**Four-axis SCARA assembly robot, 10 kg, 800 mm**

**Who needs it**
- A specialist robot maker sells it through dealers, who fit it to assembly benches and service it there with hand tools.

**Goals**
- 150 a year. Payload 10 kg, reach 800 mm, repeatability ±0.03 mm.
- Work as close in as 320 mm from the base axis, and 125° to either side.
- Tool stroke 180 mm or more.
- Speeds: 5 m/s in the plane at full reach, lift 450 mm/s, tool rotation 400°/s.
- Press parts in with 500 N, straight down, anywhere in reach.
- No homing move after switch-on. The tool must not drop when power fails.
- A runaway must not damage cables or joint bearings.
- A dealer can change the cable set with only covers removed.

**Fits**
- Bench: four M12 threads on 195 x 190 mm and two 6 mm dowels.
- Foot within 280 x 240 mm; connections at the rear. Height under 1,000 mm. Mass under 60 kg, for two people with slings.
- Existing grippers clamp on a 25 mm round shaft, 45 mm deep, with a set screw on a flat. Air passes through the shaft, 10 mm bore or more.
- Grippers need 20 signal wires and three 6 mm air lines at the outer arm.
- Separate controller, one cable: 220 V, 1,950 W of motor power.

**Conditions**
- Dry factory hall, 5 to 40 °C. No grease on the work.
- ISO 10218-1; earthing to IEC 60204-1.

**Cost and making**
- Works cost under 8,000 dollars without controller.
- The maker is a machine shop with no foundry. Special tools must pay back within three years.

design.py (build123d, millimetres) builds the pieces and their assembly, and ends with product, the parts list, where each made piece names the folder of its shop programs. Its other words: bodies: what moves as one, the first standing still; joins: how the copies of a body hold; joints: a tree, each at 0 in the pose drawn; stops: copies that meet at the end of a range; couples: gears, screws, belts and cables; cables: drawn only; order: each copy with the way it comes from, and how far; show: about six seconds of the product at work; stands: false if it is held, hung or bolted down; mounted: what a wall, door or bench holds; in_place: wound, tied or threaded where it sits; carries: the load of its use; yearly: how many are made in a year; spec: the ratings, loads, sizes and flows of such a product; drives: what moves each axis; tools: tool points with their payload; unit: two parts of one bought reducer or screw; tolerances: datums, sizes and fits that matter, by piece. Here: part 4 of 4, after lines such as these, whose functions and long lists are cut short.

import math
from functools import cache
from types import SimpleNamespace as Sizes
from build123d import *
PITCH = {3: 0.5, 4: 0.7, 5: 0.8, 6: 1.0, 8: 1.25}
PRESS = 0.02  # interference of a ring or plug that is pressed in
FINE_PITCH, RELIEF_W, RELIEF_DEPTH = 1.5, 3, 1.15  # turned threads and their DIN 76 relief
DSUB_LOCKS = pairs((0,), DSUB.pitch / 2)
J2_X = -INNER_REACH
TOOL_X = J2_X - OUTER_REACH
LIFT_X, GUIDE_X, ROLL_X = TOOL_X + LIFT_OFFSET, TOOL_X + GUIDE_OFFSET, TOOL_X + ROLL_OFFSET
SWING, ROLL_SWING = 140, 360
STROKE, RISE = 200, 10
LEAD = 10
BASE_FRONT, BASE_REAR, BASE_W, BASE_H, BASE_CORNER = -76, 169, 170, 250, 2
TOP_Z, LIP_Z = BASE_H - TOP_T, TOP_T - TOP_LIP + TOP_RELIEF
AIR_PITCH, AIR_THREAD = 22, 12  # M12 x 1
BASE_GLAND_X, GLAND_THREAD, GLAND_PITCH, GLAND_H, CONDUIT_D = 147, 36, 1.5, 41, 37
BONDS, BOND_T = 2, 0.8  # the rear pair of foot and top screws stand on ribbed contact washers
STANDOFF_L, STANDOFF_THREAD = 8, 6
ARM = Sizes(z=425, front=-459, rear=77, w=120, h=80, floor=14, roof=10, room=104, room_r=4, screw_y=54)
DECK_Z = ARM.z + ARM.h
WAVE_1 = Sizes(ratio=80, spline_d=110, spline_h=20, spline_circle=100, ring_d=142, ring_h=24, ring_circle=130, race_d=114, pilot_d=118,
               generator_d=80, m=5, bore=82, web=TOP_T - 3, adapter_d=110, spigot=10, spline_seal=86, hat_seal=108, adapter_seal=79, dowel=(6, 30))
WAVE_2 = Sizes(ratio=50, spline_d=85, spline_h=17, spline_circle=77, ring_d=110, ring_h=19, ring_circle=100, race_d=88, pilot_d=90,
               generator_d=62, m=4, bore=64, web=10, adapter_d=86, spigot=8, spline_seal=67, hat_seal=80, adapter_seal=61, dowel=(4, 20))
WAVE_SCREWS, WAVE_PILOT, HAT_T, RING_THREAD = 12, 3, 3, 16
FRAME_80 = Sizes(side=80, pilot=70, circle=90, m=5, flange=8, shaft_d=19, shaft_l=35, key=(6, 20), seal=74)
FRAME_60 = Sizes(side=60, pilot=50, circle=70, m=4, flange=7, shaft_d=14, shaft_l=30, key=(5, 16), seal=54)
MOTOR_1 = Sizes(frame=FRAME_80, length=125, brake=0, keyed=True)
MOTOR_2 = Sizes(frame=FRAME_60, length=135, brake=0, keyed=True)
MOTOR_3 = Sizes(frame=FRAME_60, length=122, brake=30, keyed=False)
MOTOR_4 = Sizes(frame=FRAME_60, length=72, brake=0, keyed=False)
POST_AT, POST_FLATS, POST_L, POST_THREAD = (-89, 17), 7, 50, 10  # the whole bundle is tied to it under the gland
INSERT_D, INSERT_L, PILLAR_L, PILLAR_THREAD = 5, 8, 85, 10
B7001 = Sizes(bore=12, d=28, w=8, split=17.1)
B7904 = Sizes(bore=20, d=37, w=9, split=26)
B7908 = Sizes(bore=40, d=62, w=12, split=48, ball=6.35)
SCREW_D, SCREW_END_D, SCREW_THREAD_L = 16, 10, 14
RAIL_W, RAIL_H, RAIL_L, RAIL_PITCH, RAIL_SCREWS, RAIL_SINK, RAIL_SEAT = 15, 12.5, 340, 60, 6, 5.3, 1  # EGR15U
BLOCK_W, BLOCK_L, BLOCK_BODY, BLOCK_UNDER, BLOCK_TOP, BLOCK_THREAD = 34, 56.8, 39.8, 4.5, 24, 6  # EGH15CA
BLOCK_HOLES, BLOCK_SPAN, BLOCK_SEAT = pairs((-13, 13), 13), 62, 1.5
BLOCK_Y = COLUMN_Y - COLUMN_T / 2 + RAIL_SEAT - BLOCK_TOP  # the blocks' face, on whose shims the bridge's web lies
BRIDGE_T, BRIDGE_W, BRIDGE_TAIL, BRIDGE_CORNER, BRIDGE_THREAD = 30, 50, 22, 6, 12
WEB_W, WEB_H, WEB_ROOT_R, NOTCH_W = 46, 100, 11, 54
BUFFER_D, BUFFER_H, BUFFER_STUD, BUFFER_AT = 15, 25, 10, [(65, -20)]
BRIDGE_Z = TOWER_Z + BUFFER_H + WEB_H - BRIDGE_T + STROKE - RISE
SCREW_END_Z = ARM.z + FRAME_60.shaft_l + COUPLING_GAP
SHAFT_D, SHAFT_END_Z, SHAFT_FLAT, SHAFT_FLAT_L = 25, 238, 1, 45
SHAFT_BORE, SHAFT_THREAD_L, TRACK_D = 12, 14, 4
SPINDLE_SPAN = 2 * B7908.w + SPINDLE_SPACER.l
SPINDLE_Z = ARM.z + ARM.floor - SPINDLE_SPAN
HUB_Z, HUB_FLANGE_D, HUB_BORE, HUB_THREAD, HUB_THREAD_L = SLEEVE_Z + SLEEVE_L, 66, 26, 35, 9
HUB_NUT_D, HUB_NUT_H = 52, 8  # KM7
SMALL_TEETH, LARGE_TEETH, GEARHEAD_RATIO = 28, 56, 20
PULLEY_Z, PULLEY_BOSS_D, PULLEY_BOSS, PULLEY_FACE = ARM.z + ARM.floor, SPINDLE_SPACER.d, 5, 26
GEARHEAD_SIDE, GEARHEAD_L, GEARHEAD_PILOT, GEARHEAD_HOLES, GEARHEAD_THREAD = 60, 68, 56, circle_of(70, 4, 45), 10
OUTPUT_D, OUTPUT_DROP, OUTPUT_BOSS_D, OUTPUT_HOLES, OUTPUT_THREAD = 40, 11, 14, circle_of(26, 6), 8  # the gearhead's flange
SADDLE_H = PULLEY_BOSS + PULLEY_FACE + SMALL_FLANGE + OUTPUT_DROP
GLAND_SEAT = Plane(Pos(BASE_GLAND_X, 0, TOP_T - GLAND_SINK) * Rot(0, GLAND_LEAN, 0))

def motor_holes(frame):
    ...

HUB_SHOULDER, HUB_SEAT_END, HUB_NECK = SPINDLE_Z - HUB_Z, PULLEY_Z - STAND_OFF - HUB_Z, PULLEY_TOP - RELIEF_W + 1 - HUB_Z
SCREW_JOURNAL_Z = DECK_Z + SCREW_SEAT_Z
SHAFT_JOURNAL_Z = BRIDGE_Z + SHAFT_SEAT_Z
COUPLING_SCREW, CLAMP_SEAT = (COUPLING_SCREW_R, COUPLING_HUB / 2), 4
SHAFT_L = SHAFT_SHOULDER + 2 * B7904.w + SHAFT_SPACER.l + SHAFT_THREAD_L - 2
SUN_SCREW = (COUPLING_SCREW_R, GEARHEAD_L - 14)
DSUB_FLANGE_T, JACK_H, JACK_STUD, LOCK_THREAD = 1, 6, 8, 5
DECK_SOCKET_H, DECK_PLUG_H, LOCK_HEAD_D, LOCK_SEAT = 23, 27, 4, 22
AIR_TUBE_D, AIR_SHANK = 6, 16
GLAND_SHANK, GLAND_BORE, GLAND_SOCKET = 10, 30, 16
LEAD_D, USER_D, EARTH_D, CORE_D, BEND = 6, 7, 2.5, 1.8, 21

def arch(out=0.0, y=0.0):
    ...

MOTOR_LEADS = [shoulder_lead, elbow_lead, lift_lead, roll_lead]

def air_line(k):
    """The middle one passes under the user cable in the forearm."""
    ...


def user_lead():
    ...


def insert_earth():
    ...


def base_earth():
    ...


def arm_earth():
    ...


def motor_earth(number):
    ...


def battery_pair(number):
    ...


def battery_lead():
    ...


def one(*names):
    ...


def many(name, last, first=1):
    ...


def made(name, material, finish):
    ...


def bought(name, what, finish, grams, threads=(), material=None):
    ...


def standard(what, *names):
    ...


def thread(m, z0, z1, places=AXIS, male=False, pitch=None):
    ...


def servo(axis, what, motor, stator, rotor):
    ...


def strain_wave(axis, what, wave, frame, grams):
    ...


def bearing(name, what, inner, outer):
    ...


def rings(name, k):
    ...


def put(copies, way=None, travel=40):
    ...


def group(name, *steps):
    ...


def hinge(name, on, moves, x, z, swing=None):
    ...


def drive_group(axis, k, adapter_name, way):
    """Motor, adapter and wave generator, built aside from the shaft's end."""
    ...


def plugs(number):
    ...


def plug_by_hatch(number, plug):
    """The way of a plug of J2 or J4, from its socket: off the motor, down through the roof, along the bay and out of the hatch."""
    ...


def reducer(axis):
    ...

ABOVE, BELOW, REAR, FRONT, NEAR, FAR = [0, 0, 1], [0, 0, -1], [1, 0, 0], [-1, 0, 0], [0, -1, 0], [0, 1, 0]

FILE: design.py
LEANING = [round(v, 4) for v in GLAND_SEAT.z_dir]
PLATE, PROFILE, SHEET, RESIN = "aluminium 6061-T6", "aluminium 6063-T6", "aluminium 5052-H32", "ABS V0"
ANODISED, COVER_FINISH, COVER_PAINT, GREY = "aluminium", "#cfcbbf plastic", "#cfcbbf paint", "#7d7c76 paint"
BASE_FINISH, LINK_FINISH, CAP_FINISH = "#9b9791 anodised aluminium", "#b6b1a9 anodised aluminium", "#c9c7c0 anodised aluminium"
STEEL, SHIM_STOCK, RUBBER = "steel C45", "stainless steel 304", "rubber NBR"
HAN = "Han 10B connector, double lever, with Han 42 DD insert 250 V 10 A"
BALL_SCREW, BALL_SPLINE = "ball screw 16 x 10 with SFU1610 nut", "ball spline LF25, hollow shaft, light preload"
GUIDE = "linear guide, rail EGR15U x 340 with two EGH15CA blocks, light preload, 16 kN static each"
GEARHEAD = "precision planetary gearbox 60 mm, 20:1, backlash 1 arcmin, output flange on a crossed-roller bearing for 32 N m of tilt"
DIAMOND_PIN = "hardened straight diamond locating pin"
COUPLING = "clamping jaw coupling 30 mm, 10 x 14"
COUPLING_THREAD, SUN_THREAD = ([{"male": False, "d": 3, "pitch": PITCH[3], "from": [x, 0.5, z], "to": [x, 10, z]}] for x, z in (COUPLING_SCREW, SUN_SCREW))

product = {
    "name": "Four-axis SCARA assembly robot, 10 kg, 800 mm",
    "yearly": 150,
    "pieces": {
        **made("Base body", PROFILE, BASE_FINISH), **made("Foot plate", PLATE, BASE_FINISH), **made("Top plate", PLATE, BASE_FINISH),
        **made("Rear panel", SHEET, BASE_FINISH), **made("Harness bracket", "galvanised steel DX51D", "zinc steel"),
        **made("Battery board", "FR4", "green plastic"),
        **made("Inner link", PROFILE, LINK_FINISH), **made("Forearm", PROFILE, LINK_FINISH),
        **made("Hatch cover", SHEET, "aluminium"), **made("Lead cleat", RUBBER, "black rubber"),
        **made("Link cap", PLATE, CAP_FINISH), **made("Forearm cap", PLATE, CAP_FINISH),
        **made("Shoulder adapter", PLATE, ANODISED), **made("Elbow adapter", PLATE, ANODISED),
        **made("Generator washer", "free-cutting steel 11SMnPb30", "blackened steel"),
        **made("Shoulder stop block", PLATE, BASE_FINISH), **made("Elbow stop block", PLATE, BASE_FINISH),
        **made("Shoulder stop pin", STEEL, "brass"), **made("Elbow stop pin", STEEL, "brass"),
        **made("Stop pad", "rubber", "#9b9791 rubber"),  # cast polyurethane rubber, 95 Shore A
        **made("Guide column", STEEL, "blackened steel"), **made("Shaft spacer", STEEL, "blackened steel"), **made("Spindle spacer", STEEL, "blackened steel"),
        **made("Plinth", PLATE, COVER_PAINT), **made("Screw bearing cap", PLATE, ANODISED), **made("Shaft bearing cap", PLATE, ANODISED),
        **made("Bridge", PLATE, ANODISED), **made("Head plate", PLATE, ANODISED), **made("Block shim", SHIM_STOCK, "stainless steel"),
        **made("Spindle housing", STEEL, "nickel"), **made("Spindle hub", STEEL, "blackened steel"), **made("Nut carrier", STEEL, "blackened steel"),
        **made("Roll bracket", PLATE, ANODISED), **made("Tension block", PLATE, ANODISED),
        **made("Shaft collar", "stainless steel 303", "stainless steel"),
        **made("Tower cover", RESIN, COVER_FINISH), **made("Elbow cap", RESIN, COVER_FINISH), **made("Lift motor cover", RESIN, COVER_FINISH),

        **servo("J1", "AC servo motor 80 mm, 220 V 750 W, 2.39 N m, oil seal, absolute encoder", MOTOR_1, 1900, 680),
        **servo("J2", "AC servo motor 60 mm, 220 V 600 W, 1.91 N m, oil seal, absolute encoder", MOTOR_2, 1250, 430),
        **servo("J3", "AC servo motor 60 mm, 220 V 400 W, 1.27 N m, 24 V brake, absolute encoder", MOTOR_3, 800, 300),
        **servo("J4", "AC servo motor 60 mm, 220 V 200 W, 0.64 N m, absolute encoder", MOTOR_4, 550, 180),
        **strain_wave("J1", "strain wave reducer size 32, 80:1, with crossed-roller bearing", WAVE_1, FRAME_80, (600, 750, 900, 330, 420)),
        **strain_wave("J2", "strain wave reducer size 25, 50:1, with crossed-roller bearing", WAVE_2, FRAME_60, (290, 340, 420, 180, 220)),
        **bought("Ball screw", BALL_SCREW, "steel", 590, thread(B7001.bore, SCREW_JOURNAL_Z - SCREW_THREAD_L - SCREW_END_Z, SCREW_JOURNAL_Z - SCREW_END_Z, male=True, pitch=1)),
        **bought("Ball nut", BALL_SCREW, "steel", 260),
        **bought("Spline shaft", BALL_SPLINE, "steel", 1750, thread(B7904.bore, SHAFT_L, SHAFT_L - SHAFT_THREAD_L, male=True, pitch=1)),
        **bought("Spline nut", BALL_SPLINE, "steel", 540),
        **bought("Guide rail", GUIDE, "steel", 425), **bought("Guide block", GUIDE, "steel", 150, thread(4, BLOCK_TOP, BLOCK_TOP - BLOCK_THREAD, BLOCK_HOLES)),
        **bought("Lift buffer", "polyurethane buffer 15 x 25 with an M4 stud", "#c88a2a plastic", 8, thread(4, 0, -BUFFER_STUD, male=True), material="TPU"),
        **bought("Gearhead case", GEARHEAD, "dark grey paint", 480, thread(5, 0, GEARHEAD_THREAD, GEARHEAD_HOLES) + thread(4, GEARHEAD_L, GEARHEAD_L - 12, motor_holes(FRAME_60))),
        **bought("Gearhead carrier", GEARHEAD, "steel", 400, thread(4, -OUTPUT_DROP, OUTPUT_THREAD - OUTPUT_DROP, OUTPUT_HOLES)),
        **bought("Gearhead sun", GEARHEAD, "steel", 90, SUN_THREAD),
        **bought("Small pulley", "aluminium timing pulley HTD 28-5M-25, flanged, bore 14 H7, six screw holes", ANODISED, 80),
        **bought("Large pulley", "aluminium timing pulley HTD 56-5M-25, bore 40 H7 with keyway", ANODISED, 325),
        **bought("Timing belt", "high-torque timing belt 555-5M HP, 25 wide", "black rubber", 50, material="rubber CR"),
        **bought("Coupling motor hub", COUPLING, ANODISED, 22, COUPLING_THREAD), **bought("Coupling screw hub", COUPLING, ANODISED, 24, COUPLING_THREAD),
        **bought("Coupling spider", COUPLING, "red plastic", 4, material="TPU"),
        **bearing("Screw bearing", "angular-contact ball bearing 7001, matched pair, light preload", 7, 16),
        **bearing("Shaft bearing", "angular-contact ball bearing 7904, matched pair, light preload", 13, 24),
        **bearing("Spindle bearing", "sealed angular-contact ball bearing 7908, 25 degrees, matched pair, light preload", 42, 70), **standard("BEARING 6000", "Head bearing inner ring", "Head bearing outer ring"),
        **bought("Screw locknut", "self-locking bearing nut M12 x 1", "blackened steel", 18, thread(B7001.bore, 0, 12, pitch=1)),
        **bought("Shaft locknut", "self-locking bearing nut M20 x 1", "blackened steel", 26, thread(B7904.bore, 0, 11, pitch=1)),
        **bought("Spindle locknut", "self-locking slotted bearing nut M35 x 1.5", "blackened steel", 65, thread(HUB_THREAD, 0, HUB_NUT_H, pitch=FINE_PITCH)),
        **bought("J1 key", "parallel key DIN 6885 A 6 x 6 x 20", "steel", 5),
        **bought("J2 key", "parallel key DIN 6885 A 5 x 5 x 16", "steel", 3), **bought("Pulley key", "parallel key DIN 6885 A 12 x 8 x 22", "steel", 15),
        **bought("Connector housing", HAN, GREY, 150), **bought("Connector insert", HAN, "light grey plastic", 110),
        **bought("Connector hood", HAN, GREY, 220), **bought("Connector lever", HAN, GREY, 25),
        **bought("Panel socket", "D-sub HD 26 panel socket", "zinc steel", 10),
        **bought("Jack post", "D-sub jack post M3", "nickel", 1, thread(3, 0, -JACK_STUD, male=True) + thread(3, JACK_H, JACK_H - LOCK_THREAD)),
        **bought("Deck socket", "D-sub HD 26 socket in a surface housing", "#9a9c9e plastic", 35, thread(3, DECK_SOCKET_H, DECK_SOCKET_H - LOCK_THREAD, DSUB_LOCKS)),
        **bought("Deck plug", "D-sub HD 26 plug with hood", "#6e6c68 plastic", 25),
        **bought("Plug lock screw", "D-sub lock screw M3", "nickel", 2, thread(3, 1 - LOCK_SEAT - LOCK_THREAD, 2 - LOCK_SEAT, male=True)),
        **bought("Standoff", "hexagon spacer M3 x 8, male-female", "brass", 2,
                 thread(3, 0, -STANDOFF_THREAD, male=True) + thread(3, STANDOFF_L, STANDOFF_L - STANDOFF_THREAD)),
        **bought("Motor plug", "keyed servo power plug, 6 poles, latching, right angle, 250 V 15 A", "black plastic", 8),
        **bought("Encoder plug", "keyed servo encoder plug, 7 poles, latching, right angle", "black plastic", 8),
        **bought("Air fitting", "push-in bulkhead union for 6 mm tube, M12 x 1", "brass", 20, thread(AIR_THREAD, 0, -AIR_SHANK, male=True, pitch=1)),
        **bought("Conduit gland", "swivel conduit gland M36 x 1.5", "black plastic", 40, thread(GLAND_THREAD, 0, -GLAND_SHANK, male=True, pitch=GLAND_PITCH)),
        **bought("Cover pillar", "hexagon spacer M4 x 85, male-female", "brass", 30, thread(4, PILLAR_L + INSERT_L, PILLAR_L, male=True) + thread(4, 0, PILLAR_THREAD)),
        **bought("Harness grommet", "split, flanged multi-hole strain-relief insert for an M36 gland", "black rubber", 8, material="rubber NBR"),
        **bought("Earth washer", "serrated lock washer DIN 6798 A 4.3", "zinc steel", 0.14),  # bites through the anodising; drawn flat
        **bought("Foot contact washer", "ribbed contact washer for an M8 cap screw", "zinc steel", 0.5),  # likewise
        **bought("Top contact washer", "ribbed contact washer for an M6 cap screw", "zinc steel", 0.3),
        **bought("Cable tie", "cable tie 4.8 x 120", "black plastic", 1, material="PA6"), **bought("Bundle tie", "cable tie 4.8 x 160", "black plastic", 1, material="PA6"),
        **bought("Motor tie", "cable tie 4.8 x 300", "black plastic", 2, material="PA6"),
        **bought("Tie post", "hexagon spacer M4 x 50, female-female", "brass", 16, thread(4, 0, POST_THREAD) + thread(4, POST_L, POST_L - POST_THREAD)),
        **bought("Earth bar", "brass earth bar 8 x 8, 8 ways to 6 mm2, 63 A", "brass", 36),
        **bought("Terminal strip", "push-in terminal strip with fixing flanges, 8 poles, 0.14 to 1.5 mm2", "light grey plastic", 16, material="PA6"),
        **bought("Stop dowel", "hardened dowel pin ISO 8734 10 x 28", "steel", 17),
        **bought("Foot diamond pin", f"{DIAMOND_PIN} 6 m6 x 16", "steel", 3), **bought("Plinth diamond pin", f"{DIAMOND_PIN} 6 m6 x 16", "steel", 3),
        **bought("J1 dowel", f"{DIAMOND_PIN} 6 m6 x 30", "steel", 6), **bought("J2 dowel", f"{DIAMOND_PIN} 4 m6 x 20", "steel", 2),
        **bought("Spline nut screw", "low-head socket cap screw DIN 7984 M5 x 25", "blackened steel", 4, thread(5, 0, -25, male=True)),
        **bought("Earth lug", "crimp ring terminal M4", "copper", 1), **bought("Blanking plug", "blanking plug 9 mm", "grey rubber", 1, material="rubber EPDM"),
        **bought("Cell holder", "AA cell holder, Keystone 2460", "black plastic", 5, material="PP"), **bought("Encoder cell", "primary cell ER14505 3.6 V 2.4 Ah, size AA", "#5a3c96 plastic", 18),
        **bought("Battery header", "JST XH header, 8 poles", "white plastic", 1), **bought("Battery plug", "JST XH plug, 8 poles", "white plastic", 1),

        **standard("ISO4762 M3x6", "Board screw"), **standard("ISO4762 M3x8", "Washer screw"),
        **standard("ISO4762 M3x12", "Coupling screw", "Sun clamp screw", "Shaft cap screw"), **standard("ISO4762 M3x25", "Deck socket screw"),
        **standard("ISO4762 M4x8", "Bracket screw"), **standard("ISO4762 M4x10", "Earth screw"), **standard("ISO4762 M4x12", "Link cap screw", "Forearm cap screw", "Elbow cap screw", "Motor cover screw"),
        **standard("ISO4762 M4x14", "Screw cap screw", "Guide block screw"),
        **standard("ISO4762 M4x16", "J2 spline screw", "J2 motor screw", "J3 motor screw", "J4 motor screw", "Rail screw", "Post screw"),
        **standard("ISO4762 M4x22", "Housing screw"), **standard("ISO4762 M4x30", "J2 ring screw", "Pulley screw"),
        **standard("ISO4762 M4x35", "J2 adapter screw"), **standard("ISO4762 M4x40", "Tower screw"),
        **standard("ISO4762 M5x12", "Generator screw", "Gearhead screw"), **standard("ISO4762 M5x18", "J1 motor screw"),
        **standard("ISO4762 M5x20", "Ball nut screw", "Collar screw", "Tension block screw"), **standard("ISO4762 M5x25", "J1 spline screw"), **standard("ISO4762 M5x35", "J1 ring screw"),
        **standard("ISO4762 M5x30", "Tension screw"), **standard("ISO4762 M5x45", "J1 adapter screw"), **standard("ISO4762 M5x50", "Roll bracket screw"),
        **standard("ISO4762 M6x20", "Head screw"), **standard("ISO4762 M6x25", "Top screw", "Plinth screw"), **standard("ISO4762 M8x25", "Foot screw", "Column screw"),
        **standard("ISO4762 M8x30", "Shoulder block screw", "Elbow block screw"),
        **standard("ISO7380 M4x10", "Connector screw", "Hatch screw"), **standard("ISO7380 M4x12", "Panel screw"),
        **standard("ISO4032 M3", "Jack post nut", "Strip nut"), **standard("ISO4032 M4", "Earth nut"), **standard("ISO4035 M12x1", "Air fitting nut"),
        **standard("ISO2338 6x16", "Foot dowel", "Plinth dowel"),
        **standard("CLINCH M4", "Clinch nut M4"), **standard("STUD M4x16", "Earth stud"), **standard("STUD M3x10", "Strip stud"), **standard("INSERT M4x8", "Cover insert"),
    },
    "bodies": {
        "base": one("Base body"),
        "J1 input": one("J1 rotor", "J1 key", "J1 wave generator", "Generator washer", "Generator screw") + many("Washer screw", 3),
        "inner link": one("Inner link", "J1 bearing outer ring", "J1 flexspline", "J1 hat seal", "J2 bearing outer ring", "J2 flexspline", "J2 hat seal",
                          "Shoulder stop pin", "Elbow stop block") + ["Stop dowel-3"] + many("Stop pad", 2) + many("Link cap", 2) + many("Link cap screw", 8)
        + many("J1 ring screw", WAVE_SCREWS) + many("J2 ring screw", WAVE_SCREWS) + many("Elbow block screw", 2),
        "J2 input": one("J2 rotor", "J2 key", "J2 wave generator") + ["Generator washer-2", "Generator screw-2"] + many("Washer screw", 6, 4),
        "forearm": one("Forearm", "J2 circular spline", "J2 bearing inner ring", "J2 spline seal", "Elbow adapter", "J2 adapter seal", "J2 motor seal", "J2 stator", "J2 encoder",
                       "Elbow stop pin", "Elbow cap", "Deck socket", "Deck plug", "J3 stator", "J3 brake", "J3 encoder", "Lift motor cover", "Plinth",
                       "Screw bearing cap", "Guide column", "Guide rail", "Head plate", "Head bearing outer ring", "Tower cover", "Spindle housing",
                       "Timing belt", "Roll bracket", "Tension block", "Gearhead case", "J4 stator", "J4 encoder", "J2 dowel",
                       "Plinth dowel", "Plinth diamond pin", "Tie post", "Post screw", "Bundle tie", "Motor tie", "Hatch cover")
        + ["Conduit gland-2", "Harness grommet-2", "Earth washer-2", "Earth lug-2", "Earth screw-2"] + many("Air fitting", 6, 4) + plugs(2) + plugs(3) + plugs(4)
        + many("J2 spline screw", 8) + many("Forearm cap screw", 8) + many("Housing screw", 6) + many("Rail screw", RAIL_SCREWS) + many("Blanking plug", 3) + many("Hatch screw", 6)
        + [c for name in ("Forearm cap", "Deck socket screw", "Plug lock screw", "Screw bearing outer ring", "Column screw", "Head screw", "Lead cleat",
                          "Lift buffer", "Cover pillar", "Spindle bearing outer ring", "Tension block screw", "Tension screw") for c in many(name, 2)]
        + [c for name in ("J2 adapter screw", "J2 motor screw", "J3 motor screw", "J4 motor screw", "Elbow cap screw", "Motor cover screw", "Plinth screw",
                          "Screw cap screw", "Cover insert", "Tower screw", "Roll bracket screw", "Gearhead screw") for c in many(name, 4)],
        "lift screw": one("Ball screw", "J3 rotor", "Coupling motor hub", "Coupling spider", "Coupling screw hub", "Screw locknut", "Head bearing inner ring")
        + many("Coupling screw", 2) + many("Screw bearing inner ring", 2),
        "carriage": one("Bridge", "Ball nut", "Shaft bearing cap") + many("Ball nut screw", 6) + many("Guide block", 2) + many("Block shim", 2) + many("Guide block screw", 8)
        + many("Shaft cap screw", 4) + many("Shaft bearing outer ring", 2),
        "tool shaft": one("Spline shaft", "Shaft spacer", "Shaft locknut", "Shaft collar", "Collar screw") + many("Shaft bearing inner ring", 2),
        "spindle": one("Spindle hub", "Spline nut", "Nut carrier", "Spindle spacer", "Pulley key", "Large pulley", "Spindle locknut")
        + many("Spline nut screw", 4) + many("Spindle bearing inner ring", 2),
        "gearhead output": one("Gearhead carrier", "Small pulley") + many("Pulley screw", 6),
        "J4 input": one("J4 rotor", "Gearhead sun", "Sun clamp screw"),
    },
    "joins": [
        *[[c, "Foot plate-1", "press"] for c in one("Foot dowel", "Foot diamond pin")], *[[c, "Top plate-1", "press"] for c in one("J1 dowel") + many("Stop dowel", 2)],
        ["Stop dowel-3", "Inner link-1", "press"],
        *[[c, "Forearm-1", "press"] for c in one("J2 dowel", "Plinth dowel", "Plinth diamond pin") + many("Blanking plug", 3)],
        *[[c, "Elbow stop block-1", "glue"] for c in many("Stop pad", 2)],
        *[[c, "Rear panel-1", "press"] for c in many("Clinch nut M4", 4) + many("Earth stud", 2) + many("Strip stud", 2)],
        ["Cable tie-1", "Harness bracket-1", "tie"], ["Bundle tie-1", "Tie post-1", "tie"], ["Motor tie-1", "Gearhead case-1", "tie"],
        *[[c, "Tower cover-1", "press"] for c in many("Cover insert", 4)],  # knurled and melted in
        *[[c, "Battery board-1", "solder"] for c in many("Cell holder", 4) + one("Battery header")],
        *[[a, b, "snap"] for a, b in zip(many("Encoder cell", 4), many("Cell holder", 4))],
        *[[a, b, "press"] for a, b in zip(many("Harness grommet", 2), many("Conduit gland", 2))],
        ["Battery plug-1", "Battery header-1", "press"], ["Deck plug-1", "Deck socket-1", "press"],  # pushed in by hand
        *[[c, f"J{k} {part}-1", "press"] for k in (1, 2, 3, 4) for c, part in zip(plugs(k), ("stator", "encoder"))],  # latched
        ["Head bearing inner ring-1", "Ball screw-1", "press"],
        *[[c, "Spindle hub-1", "press"] for c in many("Spindle bearing inner ring", 2)],
        ["Coupling motor hub-1", "J3 rotor-1", "clamp"], ["Coupling screw hub-1", "Ball screw-1", "clamp"],
        ["Gearhead sun-1", "J4 rotor-1", "clamp"], ["Shaft collar-1", "Spline shaft-1", "clamp"],
    ],
    "joints": [
        hinge("J1", "base", "inner link", 0, BASE_H + 29, SWING), hinge("J1 motor", "base", "J1 input", 0, TOP_Z - 60),
        hinge("J2", "inner link", "forearm", J2_X, ARM.z - 24, SWING), hinge("J2 motor", "forearm", "J2 input", J2_X, DECK_Z),
        {"name": "J3", "type": "slide", "on": "forearm", "moves": "carriage", "at": [GUIDE_X, BLOCK_Y + BLOCK_TOP - RAIL_H / 2, BRIDGE_Z + BRIDGE_T - WEB_H / 2], "axis": ABOVE, "range": [RISE - STROKE, RISE]},
        hinge("J3 motor", "forearm", "lift screw", LIFT_X, SCREW_JOURNAL_Z + B7001.w),
        hinge("J4", "carriage", "tool shaft", TOOL_X, SHAFT_JOURNAL_Z + B7904.w, ROLL_SWING),
        hinge("J4 spindle", "forearm", "spindle", TOOL_X, SPINDLE_Z + SPINDLE_SPAN / 2),
        hinge("J4 pulley", "forearm", "gearhead output", ROLL_X, PULLEY_Z + SADDLE_H), hinge("J4 motor", "forearm", "J4 input", ROLL_X, 570),
    ],
    "stops": [{"joint": "J3", "at": RISE - STROKE, "between": ["Bridge-1", "Lift buffer-1"]}, {"joint": "J3", "at": RISE, "between": ["Bridge-1", "Lift buffer-2"]}],
    "couples": [
        {"follows": "J1 motor", "drive": "J1", "ratio": -WAVE_1.ratio, "between": ["J1 wave generator-1", "J1 flexspline-1"], "unit": True},
        {"follows": "J2 motor", "drive": "J2", "ratio": WAVE_2.ratio, "between": ["J2 wave generator-1", "J2 flexspline-1"], "unit": True},
        {"follows": "J3 motor", "drive": "J3", "ratio": -360 / LEAD, "between": ["Ball screw-1", "Ball nut-1"], "unit": True},
        {"follows": "J4 spindle", "drive": "J4", "ratio": 1, "between": ["Spline nut-1", "Spline shaft-1"], "unit": True},
        {"follows": "J4 pulley", "drive": "J4 spindle", "between": ["Small pulley-1", "Large pulley-1"], "belt": "Timing belt-1"},
        {"follows": "J4 motor", "drive": "J4 pulley", "ratio": GEARHEAD_RATIO, "between": ["Gearhead sun-1", "Gearhead carrier-1"], "unit": True},
    ],
    # J1 and J2 are rated by their reducers, and the controller holds J4's peak to what its belt takes. J3's drive has a current limit for each way,
    # 750 N down and 500 N up: a jam then tilts J2's bearing by 251 N m of the 258 allowed, and J1's by 555 of 580.
    "drives": [
        {"joint": "J1", "by": one("J1 stator", "J1 rotor"), "rated": 150, "peak": 395, "speed": 230, "brake": False},
        {"joint": "J2", "by": one("J2 stator", "J2 rotor"), "rated": 51, "peak": 127, "speed": 368, "brake": False},
        {"joint": "J3", "by": one("J3 stator", "J3 rotor"), "rated": 720, "peak": 750, "speed": 512, "brake": True},
        {"joint": "J4", "by": one("J4 stator", "J4 rotor"), "rated": 23, "peak": 40, "speed": 452, "brake": False},
    ],
    # With the arm folded behind the base, the controller keeps the tool out of a box round the main connector.
    "tools": [{"on": "Spline shaft-1", "at": [TOOL_X, 0, SHAFT_END_Z], "payload_kg": 10}],
    # Rails. Servo power, brake, encoders and earth come from the controller, which fuses them; its two-channel stop circuit cuts the first two.
    # They take 40 of the Han insert's 42 poles of 10 A, one core to a pole: 18 for the phases (those of J1 and J2 doubled), 2 for the brake, 16 for the
    # encoders and 4 for their screens. The controller's cable and its entry in the hood are undrawn
    #   servo power, 3 x 220 V: J1 4.8 A (14 A peak), J2 3.8 (11), J3 2.8 (held to 2.9), J4 1.6 (5); a drive and a 4 x 0.75 mm2 cable each
    #   brake, 24 V 0.3 A: the brake output to J3, two more cores in its power cable; it closes without current
    #   encoders, 5 V 0.2 A each with RS-485: a screened cable of three pairs each; supply and data go by the insert to the drive's feedback input
    #   user lines, 24 V 1 A: 20 x 0.2 mm2 from the panel socket to the deck socket; three 6 mm air tubes, 6 bar
    #   protective earth: one 2.5 mm2 wire from the insert's PE terminal to the earth bar, which bonds the rear panel; from there, each under a screw
    #     of its own, 2.5 mm2 to the foot and to the forearm, and the four motors' earth cores; contact washers and bare threads bond foot,
    #     base body, top plate and hatch cover; no lead touches or enters the inner link
    #   encoder backup, 4 x 3.6 V 0.1 mA: the battery board, by an 8-core lead to the terminal strip, where it joins each encoder cable's third pair;
    #     its capacitors hold the positions for 25 minutes while the cells are changed with the power off
    "cables": [
        {"d": CONDUIT_D, "finish": "black rubber", "through": arch()},  # a hose held only by its two glands; its arch is led along with the links
        *[{"d": LEAD_D, "finish": finish, "through": lead(plug)} for plug, finish in enumerate(("orange rubber", "green rubber")) for lead in MOTOR_LEADS],
        *[{"d": AIR_TUBE_D, "finish": "blue plastic", "through": air_line(k)} for k in range(3)],
        {"d": USER_D, "finish": "grey rubber", "through": user_lead()},
        *[{"d": EARTH_D, "finish": "yellow rubber", "through": way} for way in (insert_earth(), base_earth(), arm_earth())],
        # cores of the eight motor cables, which they leave only behind the insert
        *[{"d": CORE_D, "finish": "yellow rubber", "through": motor_earth(k)} for k in (1, 2, 3, 4)],
        *[{"d": CORE_D, "finish": "red rubber", "through": battery_pair(k)} for k in (1, 2, 3, 4)],
        {"d": 4, "finish": "red rubber", "through": battery_lead()},
    ],
    "order": [  # screws in metal go in with medium threadlocker, the earth and bonding screws dry
        put(one("Base body")),
        group("top", put(one("Top plate")), put(one("J1 dowel") + many("Stop dowel", 2), ABOVE), put(one("Harness bracket"), BELOW), put(many("Bracket screw", 2), BELOW, 70)),
        put(["@top"], ABOVE, 80), put(many("Top contact washer", BONDS), ABOVE), put(many("Top screw", 8), ABOVE),
        put(one("Shoulder stop block"), ABOVE), put(many("Shoulder block screw", 2), ABOVE, 60), put(one("Conduit gland"), LEANING),
        group("inner link", put(one("Inner link")), put(many("Link cap", 1), REAR), put(many("Link cap", 2, 2), FRONT),
              put(many("Link cap screw", 4), REAR), put(many("Link cap screw", 8, 5), FRONT), put(one("Shoulder stop pin"), BELOW), put(["Stop dowel-3"], ABOVE),
              put(one("J1 hat seal"), BELOW), put(reducer("J1"), BELOW, 60), put(many("J1 ring screw", WAVE_SCREWS), BELOW, 60), put(one("J1 spline seal"), BELOW),
              put(one("J2 hat seal"), ABOVE), put(reducer("J2"), ABOVE), put(many("J2 ring screw", WAVE_SCREWS), ABOVE, 55), put(one("J2 spline seal"), ABOVE),
              put(one("Elbow stop block"), ABOVE), put(many("Elbow block screw", 2) + many("Stop pad", 2), ABOVE, 60)),
        # until its foot is on, the base is turned over on the link, so that this work is done downward
        put(["@inner link"], ABOVE, 60), put(many("J1 spline screw", 8), BELOW, 250),
        drive_group("J1", 1, "Shoulder adapter", ABOVE), put(["@J1 drive"], BELOW, 260), put(many("J1 adapter screw", 4), BELOW, 250),
        group("foot", put(one("Foot plate")), put(one("Foot dowel", "Foot diamond pin", "Earth washer") + many("Standoff", 4), ABOVE), put(one("Earth lug"), ABOVE), put(one("Earth screw"), ABOVE),
              group("board", put(one("Battery board")), put(many("Cell holder", 4) + one("Battery header"), ABOVE)), put(["@board"], ABOVE), put(many("Board screw", 4), ABOVE)),

        put(["@foot"], BELOW, 60), put(many("Foot contact washer", BONDS), BELOW), put(many("Foot screw", 8), BELOW),
        put(plugs(1), REAR, 140), {"put": many("Encoder cell", 4) + one("Battery plug"), "path": [[0, 0, 25], [120, 0, 0]]},
        group("forearm", put(one("Forearm")), put(one("Elbow stop pin", "J2 dowel"), BELOW), put(one("Plinth dowel", "Plinth diamond pin"), ABOVE),
              put(one("Tension block"), FRONT, 300), put(many("Tension block screw", 2), BELOW)),
        put(["@forearm"], ABOVE, 60), put(many("J2 spline screw", 8), ABOVE, 100),
        drive_group("J2", 2, "Elbow adapter", BELOW), put(["@J2 drive"], ABOVE, 110), put(many("J2 adapter screw", 4), ABOVE, 180),
        group("spindle", put(one("Spindle hub")), put(rings("Spindle bearing", 1), ABOVE, 80), put(one("Spindle spacer"), ABOVE, 70),
              put(one("Spindle housing"), ABOVE, 110), put(rings("Spindle bearing", 2), ABOVE, 60), put(one("Pulley key"), NEAR),
              put(one("Spline nut"), BELOW), put(one("Nut carrier"), BELOW, 90), put(many("Spline nut screw", 4), BELOW, 90)),
        put(["@spindle"], BELOW, 70), put(many("Housing screw", 6), ABOVE, 100), put(one("Large pulley"), ABOVE, 80), put(one("Spindle locknut"), ABOVE, 60),
        group("roll drive", put(one("Gearhead case", "Gearhead carrier", "Gearhead sun")), put(one("J4 stator", "J4 rotor", "J4 encoder"), ABOVE),
              put(many("J4 motor screw", 4), ABOVE, 90), put(one("Sun clamp screw"), NEAR), put(one("Roll bracket"), BELOW), put(many("Gearhead screw", 4), BELOW, 60),
              put(one("Small pulley"), BELOW, 50), put(many("Pulley screw", 6), BELOW, 50)),
        put(["@roll drive"], ABOVE, 80),
        {"put": one("Timing belt"), "in_place": "threaded"},  # endless: it goes in on the small pulley and is slipped over the flangeless large one
        put(many("Tension screw", 2), REAR, 300), put(many("Roll bracket screw", 4), ABOVE, 200),
        group("lift", put(one("Plinth")), put(rings("Screw bearing", 1), ABOVE), put(rings("Screw bearing", 2), ABOVE), put(one("Screw bearing cap"), ABOVE),
              put(many("Screw cap screw", 4) + one("Lift buffer"), ABOVE),
              group("column", put(one("Guide column")), put(one("Guide rail"), NEAR), put(many("Rail screw", RAIL_SCREWS), NEAR),
                    put(one("Guide block"), ABOVE, 160), put(["Guide block-2"], ABOVE, 100)),
              put(["@column"], ABOVE), put(many("Column screw", 2), BELOW),
              group("carriage", put(one("Bridge")), put(rings("Shaft bearing", 1), ABOVE), put(rings("Shaft bearing", 2), ABOVE), put(one("Shaft bearing cap"), ABOVE),
                    put(many("Shaft cap screw", 4), ABOVE),
                    group("screw", put(one("Ball screw", "Ball nut")), put(rings("Head bearing", 1), ABOVE)),  # pressed on while the screw's foot stands on the anvil
                    put(["@screw"], ABOVE, 400), put(many("Ball nut screw", 6), ABOVE, 80)),
              put(["@carriage"], ABOVE, 430), put(one("Screw locknut"), BELOW, 50)),
        put(["@lift"], ABOVE, 180), put(many("Plinth screw", 4), ABOVE, 400),
        # the whole coupling goes on the motor; the screw's round end enters it, and it is clamped through the far wall
        group("lift motor", put(one("J3 stator", "J3 rotor", "J3 brake", "J3 encoder")), put(one("Coupling motor hub", "Coupling spider", "Coupling screw hub"), ABOVE, 50),
              put(one("Coupling screw"), FAR)),
        put(["@lift motor"], BELOW, 70), put(many("J3 motor screw", 4), BELOW, 140), put(["Coupling screw-2"], FAR, 80), put(["Blanking plug-3"], FAR),
        put(one("Spline shaft"), BELOW, 560), put(one("Shaft spacer"), ABOVE), put(one("Shaft locknut"), ABOVE), put(one("Shaft collar"), BELOW, 80), put(one("Collar screw"), NEAR),
        # at the bottom of the stroke the spline places the bridge: the shims are picked to the gap, and the blocks' and the ball nut's screws are tightened there
        put(one("Block shim"), BELOW, 60), put(["Block shim-2"], ABOVE, 60), put(many("Guide block screw", 8), NEAR, 60),
        # at the top of the stroke the head plate slides over the screw's bearing, follows it, and is tightened there
        group("head", put(one("Head plate")), put(["Lift buffer-2"], BELOW)), put(["@head"], ABOVE, 50), put(many("Head screw", 2), ABOVE),
        put(["Conduit gland-2", "Deck socket-1", *many("Air fitting", 6, 4)], ABOVE), put(many("Deck socket screw", 2), ABOVE, 60),
        put(one("Deck plug"), ABOVE), put(many("Plug lock screw", 2), ABOVE),
        # The harness is drawn down through the gland and out of the hatch, where its plugs and lug are fitted; each goes in from there with its lead.
        # A new harness needs only the covers off.
        {"put": ["Harness grommet-2"], "path": [[0, 0, -20], [-47, 0, 0], [0, 0, -90]]},
        {"put": one("Harness grommet"), "path": [[-30 * v for v in LEANING], [60, 0, 0]]},
        *[plug_by_hatch(number, plug) for number in (2, 4) for plug in (1, 0)], put(plugs(3), REAR, 20),
        *[put([f"Earth {part}-2"], BELOW) for part in ("washer", "lug", "screw")],
        {"put": one("Tie post"), "path": [[0, 0, 1], [-30, 0, 0], [0, 0, -80]]}, put(one("Post screw"), BELOW, 25),
        {"put": one("Cable tie", "Bundle tie", "Motor tie"), "in_place": "tied"},
        put(many("Lead cleat", 2), BELOW, 20), put(one("Hatch cover"), BELOW, 20), put(many("Hatch screw", 6), BELOW, 20),
        group("panel", put(one("Rear panel")), put(many("Clinch nut M4", 4), FRONT), put(many("Earth stud", 2) + many("Strip stud", 2), REAR),
              put(many("Earth washer", 4, 3), FRONT), put(one("Earth bar", "Terminal strip"), FRONT), put(many("Earth nut", 2) + many("Strip nut", 2), FRONT),
              put(one("Connector housing", "Connector insert", "Connector hood") + many("Connector lever", 2), REAR),  # the hood is latched on last
              put(one("Panel socket") + many("Air fitting", 3), REAR), put(many("Air fitting nut", 3), FRONT),
              put(many("Connector screw", 4) + many("Jack post", 2), REAR, 120), put(many("Jack post nut", 2), FRONT)),
        put(["@panel"], REAR), put(many("Panel screw", 4), REAR),
        group("tower", put(one("Tower cover")), put(many("Cover insert", 4), BELOW, 110), put(many("Cover pillar", 2), BELOW, 110)),
        put(["@tower"], ABOVE, 380), put(many("Tower screw", 4), BELOW, 260),
        put(one("Lift motor cover") + many("Blanking plug", 2), BELOW, 140), put(many("Motor cover screw", 4), BELOW, 150),
        put(one("Elbow cap"), ABOVE, 100), put(many("Elbow cap screw", 4), ABOVE, 120),
        put(many("Forearm cap", 1), REAR), put(many("Forearm cap", 2, 2), FRONT), put(many("Forearm cap screw", 4), REAR), put(many("Forearm cap screw", 8, 5), FRONT),
    ],
    "show": [
        {"move": {"J1": 45, "J2": 70, "J4": -115}, "seconds": 1.2}, {"move": {"J3": -170}, "seconds": 0.6}, {"move": {"J3": 0}, "seconds": 0.6},
        {"move": {"J1": -40, "J2": -75, "J4": 205}, "seconds": 1.5}, {"move": {"J3": -170}, "seconds": 0.6}, {"move": {"J3": 0}, "seconds": 0.6},
        {"move": {"J1": 0, "J2": 0, "J4": 0}, "seconds": 1.1},
    ],
    "stands": False, "mounted": ["Foot plate-1"],
    "carries": [{"on": ["Spline shaft-1"], "newtons": 100}],
    "tolerances": {  # the seats of the spindle's bearings; the hub's is drawn in the middle of k6
        "Spindle housing": {"features": [{"at": [B7908.d / 2, 0, z + B7908.w / 2 - ARM.z], "size": "H6", "ra": 0.8} for z in (SPINDLE_Z, PULLEY_Z - B7908.w)]},
        "Spindle hub": {"features": [{"at": [(B7908.bore + PRESS / 2) / 2, 0, HUB_SHOULDER + B7908.w / 2], "size": "js6", "ra": 0.8}]},
    },
    "spec": {"grams": 53000, "volts": 220, "watts": 1950},
}
